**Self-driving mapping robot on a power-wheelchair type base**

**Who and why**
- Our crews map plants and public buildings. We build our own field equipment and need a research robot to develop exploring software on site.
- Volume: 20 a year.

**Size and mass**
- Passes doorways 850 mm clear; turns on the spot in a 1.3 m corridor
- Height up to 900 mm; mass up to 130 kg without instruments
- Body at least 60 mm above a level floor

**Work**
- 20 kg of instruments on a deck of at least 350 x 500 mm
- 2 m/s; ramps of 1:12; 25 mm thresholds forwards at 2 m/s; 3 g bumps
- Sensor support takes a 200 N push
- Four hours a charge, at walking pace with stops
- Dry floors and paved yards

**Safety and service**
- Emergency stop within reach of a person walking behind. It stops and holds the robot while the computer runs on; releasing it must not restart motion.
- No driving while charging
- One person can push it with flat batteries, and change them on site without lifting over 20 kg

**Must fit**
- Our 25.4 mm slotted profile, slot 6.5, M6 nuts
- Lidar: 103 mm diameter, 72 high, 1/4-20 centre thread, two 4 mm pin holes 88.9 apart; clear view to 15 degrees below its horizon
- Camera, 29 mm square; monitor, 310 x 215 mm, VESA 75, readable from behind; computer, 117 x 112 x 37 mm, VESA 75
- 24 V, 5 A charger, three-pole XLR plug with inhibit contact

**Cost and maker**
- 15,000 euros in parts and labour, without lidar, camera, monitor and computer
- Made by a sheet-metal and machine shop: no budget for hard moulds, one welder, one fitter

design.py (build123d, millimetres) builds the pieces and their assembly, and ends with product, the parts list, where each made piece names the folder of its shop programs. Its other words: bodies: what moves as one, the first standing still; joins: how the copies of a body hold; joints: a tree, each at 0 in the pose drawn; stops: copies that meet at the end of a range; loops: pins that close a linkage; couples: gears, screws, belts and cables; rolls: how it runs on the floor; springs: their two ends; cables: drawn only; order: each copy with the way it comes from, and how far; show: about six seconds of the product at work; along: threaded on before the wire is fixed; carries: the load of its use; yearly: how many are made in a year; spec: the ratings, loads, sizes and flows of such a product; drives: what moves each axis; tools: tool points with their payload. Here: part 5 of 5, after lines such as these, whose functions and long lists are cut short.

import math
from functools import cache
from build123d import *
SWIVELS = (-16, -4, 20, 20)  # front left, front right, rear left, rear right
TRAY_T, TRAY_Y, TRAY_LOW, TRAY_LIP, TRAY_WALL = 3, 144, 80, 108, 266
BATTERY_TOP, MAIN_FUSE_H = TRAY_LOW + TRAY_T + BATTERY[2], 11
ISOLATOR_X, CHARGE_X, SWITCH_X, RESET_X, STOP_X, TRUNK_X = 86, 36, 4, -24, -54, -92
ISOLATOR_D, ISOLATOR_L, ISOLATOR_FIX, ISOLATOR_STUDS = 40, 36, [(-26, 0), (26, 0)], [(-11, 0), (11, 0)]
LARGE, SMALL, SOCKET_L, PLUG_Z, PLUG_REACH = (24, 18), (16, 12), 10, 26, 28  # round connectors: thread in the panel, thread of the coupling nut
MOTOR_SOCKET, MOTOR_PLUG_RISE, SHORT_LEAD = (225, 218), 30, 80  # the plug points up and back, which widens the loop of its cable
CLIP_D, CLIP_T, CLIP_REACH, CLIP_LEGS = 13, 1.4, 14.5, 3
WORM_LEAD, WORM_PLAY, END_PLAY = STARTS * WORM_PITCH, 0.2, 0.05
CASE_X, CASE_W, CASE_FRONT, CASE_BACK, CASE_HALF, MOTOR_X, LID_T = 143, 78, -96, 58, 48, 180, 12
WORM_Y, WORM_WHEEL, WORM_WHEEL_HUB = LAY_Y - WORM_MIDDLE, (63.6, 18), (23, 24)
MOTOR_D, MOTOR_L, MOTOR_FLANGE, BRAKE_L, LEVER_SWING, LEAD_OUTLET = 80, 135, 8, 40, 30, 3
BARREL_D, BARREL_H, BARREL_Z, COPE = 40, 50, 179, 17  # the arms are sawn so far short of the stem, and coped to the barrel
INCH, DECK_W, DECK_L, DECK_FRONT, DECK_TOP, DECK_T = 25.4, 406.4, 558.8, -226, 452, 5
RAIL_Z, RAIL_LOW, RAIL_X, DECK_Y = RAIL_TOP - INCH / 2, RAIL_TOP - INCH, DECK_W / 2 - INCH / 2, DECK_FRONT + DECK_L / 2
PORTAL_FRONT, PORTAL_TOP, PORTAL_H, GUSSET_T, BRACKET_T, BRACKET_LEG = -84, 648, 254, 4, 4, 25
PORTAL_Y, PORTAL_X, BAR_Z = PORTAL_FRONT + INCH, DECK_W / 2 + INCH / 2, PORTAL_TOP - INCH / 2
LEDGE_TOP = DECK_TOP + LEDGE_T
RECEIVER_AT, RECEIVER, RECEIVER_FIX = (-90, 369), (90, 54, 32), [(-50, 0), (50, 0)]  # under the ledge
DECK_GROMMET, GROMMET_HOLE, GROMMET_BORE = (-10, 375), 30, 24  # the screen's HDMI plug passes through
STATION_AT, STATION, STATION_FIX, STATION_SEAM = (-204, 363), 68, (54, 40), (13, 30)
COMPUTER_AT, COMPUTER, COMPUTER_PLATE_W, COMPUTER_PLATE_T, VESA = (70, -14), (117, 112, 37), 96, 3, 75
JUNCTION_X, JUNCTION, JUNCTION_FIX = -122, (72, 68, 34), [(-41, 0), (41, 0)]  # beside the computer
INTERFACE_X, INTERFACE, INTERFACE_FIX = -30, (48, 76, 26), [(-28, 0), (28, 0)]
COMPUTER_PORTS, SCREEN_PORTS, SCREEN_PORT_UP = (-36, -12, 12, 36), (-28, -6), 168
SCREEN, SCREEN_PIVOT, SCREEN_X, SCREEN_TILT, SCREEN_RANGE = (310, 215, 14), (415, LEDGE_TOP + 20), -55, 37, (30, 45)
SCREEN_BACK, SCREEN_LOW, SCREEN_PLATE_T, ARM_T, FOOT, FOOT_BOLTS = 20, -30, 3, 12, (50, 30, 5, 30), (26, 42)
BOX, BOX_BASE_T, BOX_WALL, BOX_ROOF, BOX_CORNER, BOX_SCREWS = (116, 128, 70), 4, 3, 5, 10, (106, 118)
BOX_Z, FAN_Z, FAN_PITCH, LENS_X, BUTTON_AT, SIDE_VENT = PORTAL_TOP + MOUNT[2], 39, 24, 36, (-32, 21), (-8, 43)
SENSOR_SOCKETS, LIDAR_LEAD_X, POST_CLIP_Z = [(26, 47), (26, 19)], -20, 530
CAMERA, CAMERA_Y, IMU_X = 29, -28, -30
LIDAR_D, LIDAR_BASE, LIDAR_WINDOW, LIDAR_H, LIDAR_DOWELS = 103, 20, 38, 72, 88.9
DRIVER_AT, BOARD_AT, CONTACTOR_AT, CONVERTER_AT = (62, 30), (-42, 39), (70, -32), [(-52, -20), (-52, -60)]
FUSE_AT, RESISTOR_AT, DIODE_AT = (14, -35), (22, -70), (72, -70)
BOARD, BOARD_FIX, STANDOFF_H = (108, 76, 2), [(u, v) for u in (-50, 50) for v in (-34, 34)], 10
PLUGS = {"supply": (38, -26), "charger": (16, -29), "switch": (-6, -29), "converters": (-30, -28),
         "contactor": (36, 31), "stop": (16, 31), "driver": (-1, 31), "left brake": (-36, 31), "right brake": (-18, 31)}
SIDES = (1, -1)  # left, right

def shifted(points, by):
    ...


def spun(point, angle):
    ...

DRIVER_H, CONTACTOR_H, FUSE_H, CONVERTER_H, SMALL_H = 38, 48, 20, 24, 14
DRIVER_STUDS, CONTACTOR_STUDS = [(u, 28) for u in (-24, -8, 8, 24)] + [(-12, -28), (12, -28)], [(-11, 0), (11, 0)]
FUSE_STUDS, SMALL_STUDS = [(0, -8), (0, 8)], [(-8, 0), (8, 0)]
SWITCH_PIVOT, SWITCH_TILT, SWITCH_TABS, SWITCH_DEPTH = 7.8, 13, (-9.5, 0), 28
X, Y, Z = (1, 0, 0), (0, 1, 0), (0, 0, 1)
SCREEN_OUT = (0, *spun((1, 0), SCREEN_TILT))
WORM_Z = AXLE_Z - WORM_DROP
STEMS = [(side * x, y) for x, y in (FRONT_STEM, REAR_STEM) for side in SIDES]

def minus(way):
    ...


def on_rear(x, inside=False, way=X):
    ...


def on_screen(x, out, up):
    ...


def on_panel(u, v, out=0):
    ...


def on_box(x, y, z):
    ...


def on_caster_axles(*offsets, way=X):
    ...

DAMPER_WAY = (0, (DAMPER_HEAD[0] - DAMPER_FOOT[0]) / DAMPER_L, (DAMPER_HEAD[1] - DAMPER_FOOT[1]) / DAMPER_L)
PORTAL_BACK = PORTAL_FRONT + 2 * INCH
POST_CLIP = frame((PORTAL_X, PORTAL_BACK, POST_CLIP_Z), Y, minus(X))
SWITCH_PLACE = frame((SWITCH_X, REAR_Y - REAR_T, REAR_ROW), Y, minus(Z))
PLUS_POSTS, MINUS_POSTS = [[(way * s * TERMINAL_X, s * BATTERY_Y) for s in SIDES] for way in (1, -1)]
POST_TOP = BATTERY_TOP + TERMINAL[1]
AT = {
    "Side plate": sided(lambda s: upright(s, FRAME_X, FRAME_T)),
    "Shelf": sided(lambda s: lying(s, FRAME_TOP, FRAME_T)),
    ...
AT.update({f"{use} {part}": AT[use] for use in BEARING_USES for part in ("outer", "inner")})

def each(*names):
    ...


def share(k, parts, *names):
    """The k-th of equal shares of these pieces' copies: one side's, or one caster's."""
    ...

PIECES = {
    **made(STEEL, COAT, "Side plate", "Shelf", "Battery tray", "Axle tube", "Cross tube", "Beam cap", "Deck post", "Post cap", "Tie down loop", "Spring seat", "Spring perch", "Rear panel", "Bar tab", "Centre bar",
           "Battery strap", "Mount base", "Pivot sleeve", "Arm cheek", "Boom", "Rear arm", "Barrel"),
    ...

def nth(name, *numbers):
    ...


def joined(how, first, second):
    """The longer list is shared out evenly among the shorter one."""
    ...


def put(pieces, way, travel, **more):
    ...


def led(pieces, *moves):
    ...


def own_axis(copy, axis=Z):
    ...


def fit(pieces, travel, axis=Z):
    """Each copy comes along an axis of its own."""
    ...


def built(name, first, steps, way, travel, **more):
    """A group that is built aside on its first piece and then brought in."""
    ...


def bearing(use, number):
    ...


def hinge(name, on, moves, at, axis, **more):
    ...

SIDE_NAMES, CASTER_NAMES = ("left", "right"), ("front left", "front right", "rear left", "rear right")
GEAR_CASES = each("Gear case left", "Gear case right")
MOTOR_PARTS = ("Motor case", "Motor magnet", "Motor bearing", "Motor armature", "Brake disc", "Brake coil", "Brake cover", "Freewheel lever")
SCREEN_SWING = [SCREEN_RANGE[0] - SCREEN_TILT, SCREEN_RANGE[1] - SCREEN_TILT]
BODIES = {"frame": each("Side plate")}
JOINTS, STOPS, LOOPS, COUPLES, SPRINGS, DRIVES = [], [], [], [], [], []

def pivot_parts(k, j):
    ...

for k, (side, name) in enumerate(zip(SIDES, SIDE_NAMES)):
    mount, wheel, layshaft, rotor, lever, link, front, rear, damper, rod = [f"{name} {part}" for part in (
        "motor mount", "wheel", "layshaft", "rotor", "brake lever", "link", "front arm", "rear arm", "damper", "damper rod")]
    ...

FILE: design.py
for c, (name, stem, axle) in enumerate(zip(CASTER_NAMES, STEMS, on_caster_axles(0))):
    swivel, caster, arm = f"{name} swivel", f"{name} caster", " ".join(reversed(name.split())) + " arm"
    BODIES[swivel] = share(c, 4, "Fork", "Crown plate", "Caster stem", "Stem spacer", "Stem circlip", "Stem nut", "Stem bearing inner", "Caster bolt", "Caster nut", "Wheel spacer", "Disc spacer", "Caster bearing inner", "Caster disc left", "Caster disc right")
    BODIES[caster] = share(c, 4, "Caster hub", "Caster tyre", "Caster bearing outer")
    JOINTS += [hinge(swivel, arm, swivel, (*stem, BARREL_Z), Z), hinge(caster, swivel, caster, axle.position, own_axis(f"Caster tyre-{c + 1}"))]

BODIES.update({"lidar": each("Lidar rotor"), "screen": each("Screen", "Screen arm", "Screen plate", "Arm screw", "Screen screw"), "stop button": each("Stop button"), "main switch": each("Switch lever"),
               "isolator": each("Isolator knob")})
JOINTS += [hinge("lidar", "frame", "lidar", on_box(0, 0, BOX[2]), Z),
           hinge("screen", "frame", "screen", (SCREEN_X, *SCREEN_PIVOT), X, range=SCREEN_SWING, holds_by=["Friction washer-1", "Screen arm-1"]),
           hinge("main switch", "frame", "main switch", (SWITCH_PLACE * Pos(0, 0, SWITCH_PIVOT)).position, own_axis("Main switch-1", Y), range=[0, 2 * SWITCH_TILT], holds_by=each("Switch lever", "Main switch")),
           hinge("isolator", "frame", "isolator", on_rear(ISOLATOR_X).position, Y, range=[0, 90], holds_by=each("Isolator knob", "Battery isolator")),
           {"name": "stop button", "type": "slide", "on": "frame", "moves": "stop button", "at": [*STATION_AT, LEDGE_TOP + 69], "axis": list(minus(Z)), "range": [0, 5], "holds_by": each("Stop button", "Stop collar")}]
STOPS += [*[{"joint": "screen", "at": end, "between": each("Screen arm", "Screen foot")} for end in SCREEN_SWING], {"joint": "stop button", "at": 5, "between": each("Stop button", "Stop collar")}]
DRIVES += [{"joint": "lidar", "by": each("Lidar base", "Lidar rotor"), "rated": 0.02, "peak": 0.05, "speed": 7200}]

JOINS = [
    *[join for name in ("Battery tray", "Axle tube", "Cross tube", "Rear panel") for copy in each(name) for join in joined("weld", [copy], each("Side plate"))],
    *[join for name in ("Shelf", "Side beam", "Pivot boss", "Damper boss", "Stop pin", "Outrigger", "Outrigger rib") for join in joined("weld", each(name), each("Side plate"))],
    *[join for parts in (nth("Pivot boss", 1, 3, 4, 6), each("Stop pin"), each("Beam cap"), each("Outrigger rib")) for join in joined("weld", parts, each("Side beam"))],
    *joined("weld", each("Deck post"), each("Shelf")), *joined("weld", each("Post cap"), each("Deck post")), *joined("weld", each("Tie down loop"), each("Deck post")),
    *[join for name in ("Spring seat", "Outrigger rib", "Shelf") for join in joined("weld", each(name), each("Outrigger"))], *joined("weld", each("Bar tab"), ["Axle tube-1"]),
    *joined("weld", each("Mount web"), each("Mount base")), *joined("weld", nth("Pivot sleeve", 1, 4), each("Mount web")), *joined("weld", nth("Link boss", 1, 3), each("Mount web")),
    *[join for parts in (nth("Pivot sleeve", 2, 5), nth("Link boss", 2, 4), each("Foot boss"), each("Boom")) for join in joined("weld", parts, each("Arm cheek"))],
    *joined("weld", each("Barrel"), each("Boom", "Rear arm")), *joined("weld", nth("Pivot sleeve", 3, 6), each("Rear arm")), *joined("weld", each("Spring perch"), each("Rear arm")),
    *joined("weld", each("Crown plate"), each("Fork")),
    *[join for name in ("Lid dowel", "Worm tail bearing outer", "Wheel bearing outer", "Input seal", "Output seal", "Sealing cap") for join in joined("press", each(name), GEAR_CASES)],
    *joined("press", nth("Lay bearing outer", 2, 4), GEAR_CASES),
    *[join for inner, outer in (
        ("Worm nose bearing inner", "Worm"), ("Lay bearing inner", "Pinion shaft"),
        ("Lid bearing inner", "Output shaft"), ("Wheel bearing inner", "Output shaft"), ("Worm wheel", "Pinion shaft"), ("Output gear", "Output shaft"), ("Wheel key", "Pinion shaft"),
        ("Gear key", "Output shaft"), ("Hub key", "Output shaft"), ("Pivot bush", "Pivot sleeve"), ("Link bush", "Link"), ("Stem bearing outer", "Barrel"), ("Barrel cap", "Barrel"),
        ("Caster bearing outer", "Caster hub"), ("Caster tyre", "Caster hub"), ("Stop buffer", "Stop pin"), ("Post end cap", "Portal post"), ("Lidar dowel", "Sensor box"), ("Diamond pin", "Sensor box"),
        ("Panel stud", "Battery tray"))
      for join in joined("press", each(inner), each(outer))],
    *joined("press", each("Arm plug"), each("Boom", "Rear arm")), *joined("press", each("Rail cap"), nth("End rail", 1, 2, 1, 2)),
    *joined("press", each("Cover insert"), each("Front cover", "Nose", "Rear cover", "Rear pan")),  # the knurled inserts are melted in
    *joined("clamp", each("Drive tyre"), each("Inner rim")), *joined("clamp", each("Drive tyre"), each("Outer rim")),
    *joined("snap", each("Deck grommet"), each("Rear ledge")), *joined("snap", each("Stem circlip"), each("Caster stem")), *joined("press", each("Terminal boot"), nth("Battery", 2, 1, 2, 1)),
    *joined("crimp", each("Rivet nut"), each("Cross tube")), *joined("glue", each("Battery pad"), each("Battery strap")), *joined("glue", each("Side pad"), each("Side plate"))]


def bushes(k, j):
    return fit(pivot_parts(k, j)[1:], 20)


def gearmotor_steps(k):
    """An anvil reaches each shaft and its inner ring through the case's wheel face, so no pressing goes through the balls; seal and cap close those bores afterwards."""
    one, out = lambda *names: share(k, 2, *names), (SIDES[k], 0, 0)
    name, inward = SIDE_NAMES[k], minus(out)
    return [
        *put(bearing("Worm tail bearing", k + 1), minus(Y), 85), *put(bearing("Lay bearing", 2 * k + 2), inward, 65), *put(bearing("Wheel bearing", k + 1), inward, 80),
        *built(f"{name} layshaft set", one("Pinion shaft"), [*fit(one("Wheel key"), 10), *put(one("Worm wheel"), out, 35)], inward, 65),
        *put(one("Worm"), minus(Y), 120, lead=WORM_LEAD, at=[SIDES[k] * MOTOR_X, WORM_Y, WORM_Z]), *put(bearing("Worm nose bearing", k + 1), minus(Y), 30), *put(one("Worm shim"), minus(Y), 20),
        *built(f"{name} cap set", one("Worm cap"), put(one("Cap seal"), Y, 10), minus(Y), 20), *fit(one("Cap screw", "Breather"), 15), *put(one("Input seal"), Y, 65),
        *built(f"{name} output set", one("Output shaft"), [*fit(one("Gear key"), 10), *put(one("Output gear"), inward, 40), *put(bearing("Lid bearing", k + 1), inward, 12)], inward, 160),
        *put(bearing("Lay bearing", 2 * k + 1), inward, 12), *put(one("Lid dowel"), inward, 10),
        *built(f"{name} lid set", one("Gear lid"), put(one("Lid seal"), out, 5), inward, 15),
        *fit(one("Lid screw"), 25), *put(one("Output seal"), out, 85), *put(one("Sealing cap"), out, 10),
        *put(one("Coupling hub")[:1], Y, 55), *put(one("Coupling spider"), Y, 45),
        *built(f"{name} motor set", one(*MOTOR_PARTS), put(one("Coupling hub")[1:], minus(Y), 15), Y, 45), *fit(one("Motor screw"), 190),
        *built(f"{name} mount weldment", one("Mount base"), [*put(one("Mount web"), Z, 10), *put([pivot_parts(k, 0)[0], one("Link boss")[0]], out, 45), *bushes(k, 0)], Z, 10), *fit(one("Mount screw"), 60)]


def caster_steps(c):
    one, axle, name = lambda *names: share(c, 4, *names), own_axis(f"Caster tyre-{c + 1}"), CASTER_NAMES[c]
    wheel = [*put(one("Caster tyre"), axle, 50), *put(bearing("Caster bearing", 2 * c + 1), minus(axle), 20), *put(one("Wheel spacer"), axle, 35), *put(bearing("Caster bearing", 2 * c + 2), axle, 20),
             *fit(one("Disc spacer"), 20), *put(one("Caster disc left"), axle, 15), *put(one("Caster disc right"), minus(axle), 15)]
    fork = [*put(one("Crown plate"), minus(Z), 20), *put(one("Caster stem"), Z, 35), *fit(one("Stem nut"), 25)]
    return [*put(bearing("Stem bearing", 2 * c + 1), minus(Z), 15), *built(f"{name} caster fork", one("Fork"), fork, minus(Z), 60), *put(one("Stem spacer"), Z, 45),
            *put(bearing("Stem bearing", 2 * c + 2), Z, 20), *put(one("Stem circlip"), Z, 10), *put(one("Barrel cap"), Z, 10), *fit(one("Arm plug"), 12),
            *built(f"{name} caster wheel", one("Caster hub"), wheel, own_axis(one("Fork")[0], tuple(Vector(0, 1, -1.8).normalized())), 110), *fit(one("Caster bolt"), 85), *fit(one("Caster nut"), 15)]


def suspension_steps(k):
    one, out, name = lambda *names: share(k, 2, *names), (SIDES[k], 0, 0), SIDE_NAMES[k]
    cheeks, pins, up = one("Arm cheek"), one("Pivot pin"), DAMPER_WAY
    front = [*put(pivot_parts(k, 1)[:1], out, 40), *put([one("Link boss")[1], *one("Foot boss")], out, 25), *put(one("Boom"), out, 10), *put(cheeks[1:], out, 15), *fit(share(k, 4, "Barrel"), 10, minus(X)),
             *fit(one("Boom bolt"), 45), *fit(one("Boom nut"), 15), *bushes(k, 1), *caster_steps(k)]
    unit = [*gearmotor_steps(k), *built(f"{name} link set", one("Link"), fit(one("Link bush"), 12), minus(out), 60), *fit(one("Link screw")[:1], 60),
            *built(f"{name} front arm set", cheeks[:1], front, out, 110), *fit(one("Link screw")[1:], 60),
            *built(f"{name} spring unit", one("Damper body", "Damper rod"), [*put(one("Front spring"), up, 195), *put(one("Spring collar"), up, 75)], minus(out), 60), *fit(one("Damper screw")[:1], 60)]
    rear = [*put(pivot_parts(k, 2)[:1], out, 60), *put(one("Spring perch"), Z, 10), *put(share(k + 2, 4, "Barrel"), Y, 10), *bushes(k, 2), *caster_steps(k + 2), *put(one("Rear spring"), Z, 10)]
    return [*built(f"{name} drive unit", GEAR_CASES[k:k + 1], unit, out, 110), *put(pins[:2], out, 100), *fit(one("Damper screw")[1:], 70),
            {"group": f"{name} rear arm set", "steps": [{"put": one("Rear arm")}, *rear]}, *led([f"@{name} rear arm set"], (0, 0, -38), (9 * SIDES[k], 0, -6), (60 * SIDES[k], 0, 0)), *put(pins[2:], out, 100),
            *fit(one("Motor plug"), 15)]


def wheel_steps(k):
    one, out = lambda *names: share(k, 2, *names), (SIDES[k], 0, 0)
    return [*fit(one("Hub key"), 10), *put(one("Hub"), out, 60), *put(one("Hub washer"), out, 25), *put(one("Hub nut"), out, 25),
            *built(f"{SIDE_NAMES[k]} drive wheel", one("Inner rim"), [*put(one("Drive tyre"), out, 65), *put(one("Outer rim"), out, 45), *fit(one("Rim screw"), 40)], out, 70), *fit(one("Wheel bolt"), 30)]


def inserts(first, count):
    return nth("Cover insert", *range(first, first + count))


FRAME_STEPS = [
    {"put": ["Side plate-1"]}, *put(each("Battery tray", "Axle tube", "Cross tube", "Rear panel"), minus(X), 10), *put(["Side plate-2"], minus(X), 10),
    *put(each("Shelf"), Z, 10), *put(each("Deck post"), Z, 10), *put(each("Post cap"), Z, 10), *fit(each("Tie down loop"), 20, X),
    *fit(each("Pivot boss", "Damper boss"), 10), *[step for k, side in enumerate(SIDES) for step in put(share(k, 2, "Side beam"), (side, 0, 0), 35)], *fit(each("Beam cap"), 10),
    *fit(each("Stop pin"), 40), *fit(each("Outrigger"), 60, X), *fit(each("Outrigger rib"), 100, X), *put(each("Spring seat"), minus(Z), 10), *put(each("Bar tab"), minus(Y), 20),
    *fit(each("Rivet nut"), 15), *fit(each("Stop buffer"), 30), *put(each("Bump stop"), minus(Z), 15), *put(each("Panel stud"), minus(Y), 20)]
OVER_LEVER = (0, *[round(v, 1) for v in spun((22, 0), SWITCH_TILT)])
# The batteries lift out upward by their handles, once the deck is unplugged and its four post screws, the top cover and the strap are off
POWER_STEPS = [
    *fit(each("Charge socket", "Reset button", "Trunk socket", "Stop socket", "Motor socket"), 30), *fit(each("Socket nut") + each("Small socket nut")[:2], 25),
    *led(each("Main switch", "Switch lever"), (0, -13, 0), minus(OVER_LEVER)), *led(each("Switch nut"), (0, 10, 0), OVER_LEVER), *put(each("Battery isolator", "Isolator knob"), Y, 50), *fit(each("Isolator screw"), 30),
    *built("electronics", each("Electronics plate"), [*fit(each("Motor driver", "Contactor", "Auxiliary fuse", "Precharge resistor", "Bypass diode", "Computer converter", "Sensor converter"), 10),
                                                     *fit(each("Module screw"), 60), *fit(each("Standoff"), 10), *fit(each("Power board"), 10), *fit(each("Board screw"), 10)], Y, 150), *fit(each("Panel nut"), 150),
    *built("pan", each("Rear pan"), fit(inserts(13, 4), 10), Y, 150), *fit(share(3, 4, "Cover screw"), 20),
    *fit(each("Side pad"), 10), *put(each("Battery"), Z, 260), *built("strap", each("Battery strap"), put(each("Battery pad"), minus(Z), 10), Z, 50),
    *fit(each("Main fuse"), 40), *fit(each("Strap screw", "Battery screw", "Fuse screw"), 50), *fit(each("Terminal boot"), 45)]
COVER_STEPS = [
    *built("front", each("Front cover"), fit(inserts(1, 4), 10), minus(Y), 110), *put(each("Centre bar"), minus(Y), 60), *fit(each("Bar bolt"), 50), *fit(each("Bar nut"), 15),
    *built("nose", each("Nose"), fit(inserts(5, 4), 10), minus(Y), 110), *built("tail", each("Rear cover"), fit(inserts(9, 4), 10), Y, 150), *fit(each("Cover screw")[:12], 110),
    *put(each("Front wing left", "Rear wing left"), X, 110), *put(each("Front wing right", "Rear wing right"), minus(X), 110), *fit(each("Wing screw"), 12),
    *put(each("Fender left", "Fender right", "Top cover"), Z, 100), *fit(each("Fender screw", "Top screw"), 14)]
PORTAL_STEPS = [
    *put(each("Crossbar nut"), X, DECK_W),
    *[step for k, side in enumerate(SIDES) for step in built(f"{SIDE_NAMES[k]} post", share(k, 2, "Portal post"), [*put(share(k, 2, "Post nut") + each("Clip nut")[k:], Z, PORTAL_H), *fit(share(k, 2, "Post end cap"), 10)], (side, 0, 0), 10)],
    *put(nth("Gusset", 1, 3), minus(Y), 10), *put(nth("Gusset", 2, 4), Y, 10), *fit(each("Gusset screw"), 12), *fit(each("Cable clip"), 10), *fit(each("Post clip screw"), 12)]
DECK_STEPS = [
    *put(share(0, 2, "Side rail nut"), Y, DECK_L), *put(each("Inner rail"), minus(X), 10),
    *built("right rail", ["Side rail-2"], put(share(1, 2, "Side rail nut"), Y, DECK_L), minus(X), 10), *fit(each("Rail screw"), 45),
    *put(["End rail-1"], minus(Y), 10), *built("rear rail", ["End rail-2"], put(each("Ledge nut"), X, DECK_W), Y, 10), *fit(each("Corner screw"), 45), *fit(each("Rail cap"), 10),
    *built("computer set", each("Computer plate"), [*fit(each("Computer", "Junction box", "Lidar interface"), 10), *fit(each("Computer screw"), 12), *fit(each("Junction screw"), 40)], minus(Z), 10), *fit(each("Computer plate screw"), 12),
    *put(each("Deck plate"), Z, 10), *fit(each("Deck washer"), 10), *fit(each("Deck screw"), 14),
    *built("rear ledge", each("Rear ledge"), [*fit(each("Deck grommet"), 10), *put(each("Stop box", "Stop lid", "Stop collar", "Stop button"), Z, 10), *fit(each("Stop box screw"), 12),
                                              *fit(each("Radio receiver"), 10), *fit(each("Receiver screw"), 12)], Z, 10), *fit(each("Ledge screw"), 20),
    *built("portal", each("Crossbar"), PORTAL_STEPS, Z, 60), *fit(each("Portal bracket", "Portal cleat"), 40, X), *fit(each("Bracket screw"), 12),
    *put(each("Tie rail"), minus(Z), 30), *fit(each("Tie screw"), 20)]
SCREEN_STEPS = [
    *put(["Friction washer-1"], X, 10),
    *built("screen set", each("Screen plate"), [*put(each("Screen arm"), minus(SCREEN_OUT), 10), *fit(each("Arm screw"), 15), *put(each("Screen"), SCREEN_OUT, 10), *fit(each("Screen screw"), 10)], Z, 40),
    *fit(each("Tilt screw"), 35), *put(["Friction washer-2"], X, 15), *put(each("Tilt nut"), X, 15)]
HEAD_STEPS = [
    *led(each("Fan"), (0, 5, 0), (0, 0, -60)), *fit(each("Fan guard"), 10), *fit(each("Fan screw"), 15), *fit(each("Power button", "Sensor socket"), 22),
    *[step for nut, way in (("Button nut-1", 1), ("Small socket nut-3", -1), ("Small socket nut-4", -1)) for step in led([nut], (0, 18 * way, 0), (0, 0, -60))], *fit(each("Lidar dowel", "Diamond pin"), 12),
    *put(each("Lidar base", "Lidar window", "Lidar cap", "Lidar rotor"), Z, 10), *fit(each("Lidar screw"), 70)]
SENSOR_STEPS = [
    *put(each("Sensor mount"), Z, 10), *fit(each("Sensor mount screw"), 30),
    *built("sensor floor", each("Sensor base"), [*put(each("Camera block"), Z, 10), *put(each("Camera"), Z, 10), *fit(each("Camera screw"), 35), *put(each("Inertial unit"), Z, 10),
                                                 *fit(each("Inertial screw"), 30)], Z, 10), *fit(each("Base screw"), 55),
    *built("sensor head", each("Sensor box"), HEAD_STEPS, Z, 60), *fit(each("Box screw"), 12), *fit(each("Lens", "Lens glass"), 30), *fit(each("Sensor plug"), 15)]
ORDER = [*FRAME_STEPS, *POWER_STEPS, *suspension_steps(0), *suspension_steps(1), *COVER_STEPS, *wheel_steps(0), *wheel_steps(1),
         *built("deck", ["Side rail-1"], DECK_STEPS, Z, 50), *fit(each("Post screw"), 40), *fit(each("Trunk plug", "Stop plug"), 15),
         *put(each("Screen foot"), Z, 10), *fit(each("Foot screw"), 20), *SCREEN_STEPS, *SENSOR_STEPS]


def cable(d, colour, *points):
    """Each point is a place and the cable's direction there, and the body if that isn't the frame."""
    return {"d": d, "finish": f"{colour} rubber", "through": [[body[0] if body else "frame", [round(v, 2) for v in at], list(way)] for at, way, *body in points]}


def stud(at, place, height):
    return on_panel(*shifted([place], at)[0], height + 8)


def plug(name):
    return on_panel(*shifted([PLUGS[name]], BOARD_AT)[0], STANDOFF_H + BOARD[2] + 12)


def terminal(post, way=1):
    return ((post[0], post[1] + 5 * way, POST_TOP + 3 + MAIN_FUSE_H * (post in PLUS_POSTS)), Y)


def place_on(copy, at, way=Z):
    """A point of that copy, and one of its directions."""
    name, number = copy.rsplit("-", 1)
    return (tuple((AT[name][int(number) - 1] * Pos(*at)).position), own_axis(copy, way))


def behind(copy, depth=SOCKET_L, shift=(0, 0)):
    return place_on(copy, (*shift, -depth))


def out_of(copy, way=X):
    return place_on(copy, (PLUG_REACH, 0, PLUG_Z), way)


def jumper(d, colour, start, end, out):
    """A lead that arches over the electronics plate from one terminal to another."""
    run = (end[0] - start[0], 0, end[2] - start[2])
    return cable(d, colour, (start, Y), (((start[0] + end[0]) / 2, TRAY_Y + out, (start[2] + end[2]) / 2), run), (end, minus(Y)))


def to_wall(d, colour, start, end, out):
    """A lead from the electronics plate to a switch or socket in the frame; a short one takes a single bend."""
    if math.dist(start, end[0]) < SHORT_LEAD:
        return cable(d, colour, (start, Y), end)
    (x, _, z), way = end
    near = (x - 28 * way[0], z)
    return cable(d, colour, (start, Y), (((start[0] + near[0]) / 2, TRAY_Y + out, (start[2] + near[1]) / 2), (near[0] - start[0], 0, near[1] - start[2])), end)


def motor_cable(k):
    """From its plug, with a slack loop, to the motor."""
    side, outlet = SIDES[k], CASE_BACK + MOTOR_L + BRAKE_L + LEAD_OUTLET
    loop = [((side * 158, 298, 236), (side * 0.2, 0.9, -0.4)), ((side * 168, 323, 204), (side * 0.25, 0.15, -1)), ((side * 177, 310, 164), (side * 0.15, -0.65, -0.75))]
    return cable(10, "black", out_of(f"Motor plug-{k + 1}"), *loop, ((side * MOTOR_X, outlet, WORM_Z), minus(Y), f"{SIDE_NAMES[k]} motor mount"))


def bundled(points, k, count, spread):
    """The way of the k-th of so many cables that run side by side through these points."""
    side, moved = Vector(1, 1, 1), []
    for at, way in points:
        ahead = Vector(way).normalized()
        side = (side - ahead * side.dot(ahead)).normalized()
        u, v = spun((spread, 0), 360 * k / count)
        moved.append((tuple(Vector(at) + side * u + ahead.cross(side) * v), way))
    return moved


def riser(k):
    """Along behind the crossbar, down the left post and through its clip, to below the deck."""
    clip = tuple((POST_CLIP * Pos(-CLIP_REACH, 0, CLIP_D / 2 + CLIP_T)).position)
    way = [((86, 10, 662), (0.3, -0.6, -1)), ((130, PORTAL_BACK + 14, BAR_Z), X), ((PORTAL_X - 40, PORTAL_BACK + 14, BAR_Z), X), ((clip[0] - 4, PORTAL_BACK + 14, 595), minus(Z)), (clip, minus(Z)), ((clip[0] + 4, -6, RAIL_Z), (0, 0.4, -1)), ((196, 22, COMPUTER_Z), (-1, 0.3, 0))]
    return bundled(way, k, 3, 3.3)


def to_screen(k):
    way = [((*DECK_GROMMET, DECK_TOP - 8), Z), ((*DECK_GROMMET, LEDGE_TOP + 8), Z), (on_screen(-20, -45, 95), (-0.3, -0.4, 1))]
    return [*bundled(way, k, 2, 3), (on_screen(SCREEN_PORTS[k], SCREEN_BACK, SCREEN_PORT_UP), SCREEN_OUT, "screen")]


def port(x, size, way=1, drop=0):
    """On the back of a unit that hangs under the deck; way is 1 for a lead that leaves it."""
    return ((x, COMPUTER_AT[1] + size[1] / 2, RAIL_LOW - COMPUTER_PLATE_T - size[2] / 2 - drop), (0, way, 0))


def patch(d, start, end, y):
    """A lead that loops from the back of one of those units to another."""
    (x0, _, z0), (x1, _, z1) = start[0], end[0]
    return cable(d, "black", start, (((x0 + x1) / 2, y, (z0 + z1) / 2), (x1 - x0, 0, 0)), end)


FUSE_IN, FUSE_OUT = [stud(FUSE_AT, p, FUSE_H) for p in FUSE_STUDS]
CONTACTOR_IN, CONTACTOR_OUT = [stud(CONTACTOR_AT, p, CONTACTOR_H) for p in CONTACTOR_STUDS]
*MOTOR_STUDS, DRIVER_MINUS, DRIVER_PLUS = [stud(DRIVER_AT, p, DRIVER_H) for p in DRIVER_STUDS]
CONVERTER_IN, CONVERTER_OUT = [[on_panel(at[0] + u, at[1], CONVERTER_H) for at in CONVERTER_AT] for u in (-25, 25)]
ISOLATOR_OUT, ISOLATOR_IN = [behind("Battery isolator-1", ISOLATOR_L + 10, p)[0] for p in ISOLATOR_STUDS]
COMPUTER_Z = RAIL_LOW - COMPUTER_PLATE_T - COMPUTER[2] / 2
ETHERNET, VIDEO, SIGNALS, COMPUTER_POWER = [(COMPUTER_AT[0] + x, COMPUTER_AT[1] + COMPUTER[1] / 2 - 7, COMPUTER_Z) for x in COMPUTER_PORTS]

# Rails
#   24 V traction: two 12 V 55 Ah batteries in series, a 125 A fuse on each one's plus, isolator, contactor, driver; 120 A peak on 16 mm2.
#     Across the contactor, 100 ohm charge the driver's capacitors before it closes, and a diode returns braking current while it is open.
#   24 V auxiliary: from the contactor's live stud through the 10 A fuse beside it to the power board, on 2.5 mm2; the main switch's lead is 1.5 mm2.
#   Main switch: it cuts both converters, the driver's logic and the stop loop, so the contactor opens and the brakes close; the charger stays connected.
#   19 V 5 A: computer converter.   12 V 5 A: sensor converter.   5 V: the computer's USB.
# Stop loop
#   The stop button's first contact, both brake levers' switches and the charger relay feed a self-holding relay; the button's second contact is in its coil's return.
#   The radio receiver has a contact in series with each of the button's, and takes its 24 V from their lead. Both open when the transmitter's stop is pressed or its signal fails.
#   That relay feeds the contactor, the brakes and the driver's enable input. Only the reset button pulls it in again, and only if the contactor has opened.
#   The computer stays on, and reads the enable input from the driver.
# Consumers
#   Left and right motor: driver channels 1 and 2, 60 A peak each on 6 mm2; one plugged cable carries the motor's, the brake's and the lever switch's pairs.
#   Left and right brake: 0.28 A each, switched on the power board by the driver's brake output, and clamped at 24 V so that they close fast.
#   Deck: one plugged trunk carries 19 V, 12 V and the driver's serial line to the junction box; the stop button and the radio receiver have their own plug and the red leads.
#   Computer: 19 V, and a lead for the serial line, the inertial unit and its power button, from the junction box.   Screen: 12 V from there, video from the computer.
#   Camera: USB, by the upper socket of the sensor box.   Inertial unit, fan and power button: by the lower one, to the junction box.
#   Lidar: its own cable to its interface box, which has 12 V from the junction box and Ethernet to the computer.
#   Charge socket: 5 A from the off-board charger, fused on the power board; the charger's third pin pulls in the charger relay and inhibits the drive.
# A lead with several cores is drawn as one cable, and lugs and small plugs are left off
CABLES = [
    cable(7, "black", terminal(PLUS_POSTS[1]), terminal(MINUS_POSTS[0], -1)),
    cable(7, "red", terminal(PLUS_POSTS[0]), ((92, 165, 310), Y), (ISOLATOR_IN, Y)),
    cable(7, "red", (ISOLATOR_OUT, minus(Y)), ((55, 212, 272), (-0.6, 0, -1)), ((-20, 262, 190), (-0.7, 0, -0.7)), (CONTACTOR_IN, minus(Y))),
    cable(7, "black", terminal(MINUS_POSTS[1]), ((50, 40, 308), (-0.3, 1, 0)), ((22, 165, 312), (-0.4, 1, -0.1)), ((-18, 246, 245), (-0.3, 0.1, -1)), (DRIVER_MINUS, minus(Y))),
    cable(7, "red", (CONTACTOR_OUT, Y), ((-81, 242, 145), Y), ((-81, 267, 170), Z), ((-78, 242, 194), minus(Y)), (DRIVER_PLUS, minus(Y))),
    *[jumper(2.5, "red", main, stud(at, p, SMALL_H), 76 + 6 * k) for k, at in enumerate((RESISTOR_AT, DIODE_AT)) for main, p in zip((CONTACTOR_IN, CONTACTOR_OUT), SMALL_STUDS)],
    jumper(3, "red", CONTACTOR_IN, FUSE_IN, 80), jumper(3, "red", FUSE_OUT, plug("supply"), 56), jumper(3, "black", DRIVER_MINUS, plug("supply"), 74),
    *[jumper(4, "grey", plug("converters"), end, 52 + 10 * k) for k, end in enumerate(CONVERTER_IN)],
    jumper(4, "grey", plug("contactor"), on_panel(CONTACTOR_AT[0], CONTACTOR_AT[1] + 14, CONTACTOR_H), 104), jumper(3, "grey", plug("driver"), on_panel(DRIVER_AT[0] - 26, DRIVER_AT[1], DRIVER_H), 66),
    to_wall(5, "black", plug("charger"), behind("Charge socket-1", 24), 72), to_wall(6, "grey", plug("switch"), behind("Main switch-1", SWITCH_DEPTH - 2, (sum(SWITCH_TABS) / 2, 0)), 84),
    to_wall(4, "red", plug("stop"), behind("Stop socket-1"), 80), to_wall(3, "blue", plug("stop"), behind("Reset button-1", 18), 70),

    *[to_wall(5, colour, MOTOR_STUDS[2 * k + j], behind(f"Motor socket-{k + 1}", shift=(3, 6 * j - 3)), 76 + 8 * j) for k in range(2) for j, colour in enumerate(("red", "black"))],
    *[to_wall(4, "grey", plug(f"{name} brake"), behind(f"Motor socket-{k + 1}", shift=(-4, 0)), 62) for k, name in enumerate(SIDE_NAMES)], *[motor_cable(k) for k in range(2)],
    *[to_wall(4.5, "black", start, behind("Trunk socket-1", shift=spun((4, 0), 120 * k)), 90 + 6 * k) for k, start in enumerate((*CONVERTER_OUT, on_panel(*DRIVER_AT, DRIVER_H)))],
    cable(10, "black", out_of("Trunk plug-1"), ((-188, 316, 350), Z), ((-176, 282, 408), (0.3, -1, 0.1)), ((-126, 170, 404), minus(Y)), port(JUNCTION_X - 22, JUNCTION, -1)),
    cable(5, "red", out_of("Stop plug-1"), ((RECEIVER_AT[0] + 20, RECEIVER_AT[1], DECK_TOP - RECEIVER[2]), Z)),
    cable(5, "red", ((RECEIVER_AT[0] - 30, RECEIVER_AT[1], DECK_TOP - RECEIVER[2]), minus(Z)), ((-162, 366, 382), minus(X)), ((*STATION_AT, DECK_TOP - 20), Z), ((*STATION_AT, LEDGE_TOP + 20), Z)),
    patch(4.5, port(JUNCTION_X + 2, JUNCTION, drop=8), (COMPUTER_POWER, minus(Y)), 92), patch(5, port(JUNCTION_X + 14, JUNCTION, drop=8), (SIGNALS, minus(Y)), 82),
    patch(4, port(JUNCTION_X + 26, JUNCTION), port(INTERFACE_X - 14, INTERFACE, -1), 50), patch(5, port(INTERFACE_X + 14, INTERFACE), (ETHERNET, minus(Y)), 64),
    cable(4.5, "black", port(JUNCTION_X + 8, JUNCTION, drop=-8), ((-62, 170, 411), (0.3, 1, 0)), ((-14, 338, 402), (0.1, 1, 0)), *to_screen(0)),
    cable(6, "black", (VIDEO, Y), ((30, 98, 410), (-0.4, 1, 0)), ((-8, 336, 410), (-0.1, 1, 0)), *to_screen(1)),
    cable(5.5, "black", out_of("Sensor plug-1"), *riser(0), ((COMPUTER_AT[0] + COMPUTER[0] / 2 - 7, COMPUTER_AT[1] + 22, COMPUTER_Z), minus(X))),
    cable(5.5, "black", out_of("Sensor plug-2"), *riser(1), ((140, 84, 404), (-0.8, 0.6, 0)), ((-30, 122, 402), minus(X)), port(JUNCTION_X - 8, JUNCTION, -1)),
    cable(5.5, "black", (on_box(LIDAR_LEAD_X, LIDAR_D / 2 + 6, BOX[2] + 9), Y), (on_box(24, 108, BOX[2] + 4), X), (on_box(78, 96, 40), (0.3, -0.4, -1)), *riser(2),
          ((130, 72, 410), (-1, 0.5, 0)), ((20, 80, 412), minus(X)), port(INTERFACE_X, INTERFACE, -1)),
    # The camera's and the inertial unit's leads lie in loops, so that the box lifts off its base with them plugged in
    cable(3, "black", (on_box(LENS_X + 6, CAMERA_Y + 15, FAN_Z), Y), (on_box(28, 22, 50), minus(X)), (on_box(-20, 4, 52), (-1, -0.3, 0)), (on_box(-40, 22, 52), Y), (on_box(-18, 40, 50), X),
          (on_box(10, 32, 47), X), behind("Sensor socket-1")),
    cable(3, "black", (on_box(IMU_X + 21, -8, BOX_BASE_T + 18), X), (on_box(10, 6, 16), (0.6, 1, -0.2)), (on_box(34, 14, 12), X), (on_box(47, 28, 12), Y), (on_box(32, 40, 12), minus(X)),
          (on_box(12, 36, 16), (-1, -0.5, 0.3)), (on_box(4, 20, 24), (0.3, -0.6, 0.6)), (on_box(26, 22, 28), (0.5, 1, -0.2)), behind("Sensor socket-2")),
    *[cable(1.5, colour, (on_box(x, BOX_WALL + 10 - BOX[1] / 2, FAN_Z), Y), (on_box(x + 8, 4, 36), (0.3, 1, -0.2)), behind("Sensor socket-2", shift=(x - 3, -3))) for x, colour in ((-1, "red"), (1, "black"))],
    *[cable(1.5, colour, (on_box(BUTTON_AT[0] + x, 18 - BOX[1] / 2, BUTTON_AT[1]), Y), (on_box(x - 22, -32, 36), (0.6, 0.6, 0.5)), (on_box(x + 2, 20, 38), (0.5, 1, -0.1)), behind("Sensor socket-2", shift=(x - 3, 3)))
      for x, colour in ((-1, "blue"), (1, "black"))]]


def swivelled(heading):
    return {f"{name} swivel": heading - turn for name, turn in zip(CASTER_NAMES, SWIVELS)}


product = {
    "name": "Autonomous wheelchair-base research robot", "yearly": 20, "pieces": PIECES, "bodies": BODIES, "joins": JOINS, "joints": JOINTS, "stops": STOPS, "loops": LOOPS, "couples": COUPLES,
    "springs": SPRINGS, "drives": DRIVES, "cables": CABLES, "order": ORDER,
    "rolls": {"along": list(minus(Y)), "wheels": [[f"{name} wheel", tyre] for name, tyre in zip(SIDE_NAMES, each("Drive tyre"))] + [[f"{name} caster", tyre] for name, tyre in zip(CASTER_NAMES, each("Caster tyre"))]},
    "tools": [{"on": "Deck plate-1", "at": [0, 0, DECK_TOP], "payload_kg": 20}],
    "carries": [{"on": ["Deck plate-1"], "newtons": 200}],
    "show": [{"move": {"roll": 450, "lidar": 540, "left front arm": -2, "right front arm": -2, **swivelled(0)}, "seconds": 1.4},
             {"move": {"roll": 800, "lidar": 900, "left front arm": 0, "right front arm": 0, "left rear arm": 8}, "seconds": 1, "steady": True},
             {"move": {"roll": 1100, "lidar": 1260, "left rear arm": 0, "right rear arm": 8}, "seconds": 1, "steady": True},
             {"move": {"roll": 1200, "lidar": 1620, "right rear arm": 0, "screen": SCREEN_SWING[1]}, "seconds": 1},
             {"move": {"roll": 700, "lidar": 2200, "screen": 0, **swivelled(180)}, "seconds": 1.6}],
    "spec": {"size": [612, 943, 813], "volts": 24, "grams": 105000,
             "loads": [{"on": "Drive tyre-1", "newtons": 1400, "way": list(Z)}, {"on": "Caster tyre-1", "newtons": 1000, "way": [0, 0.74, 0.67]},  # a 3 g bump; a 25 mm step at 2 m/s
                       {"on": "Crossbar-1", "newtons": 200, "way": list(Y)}]}}
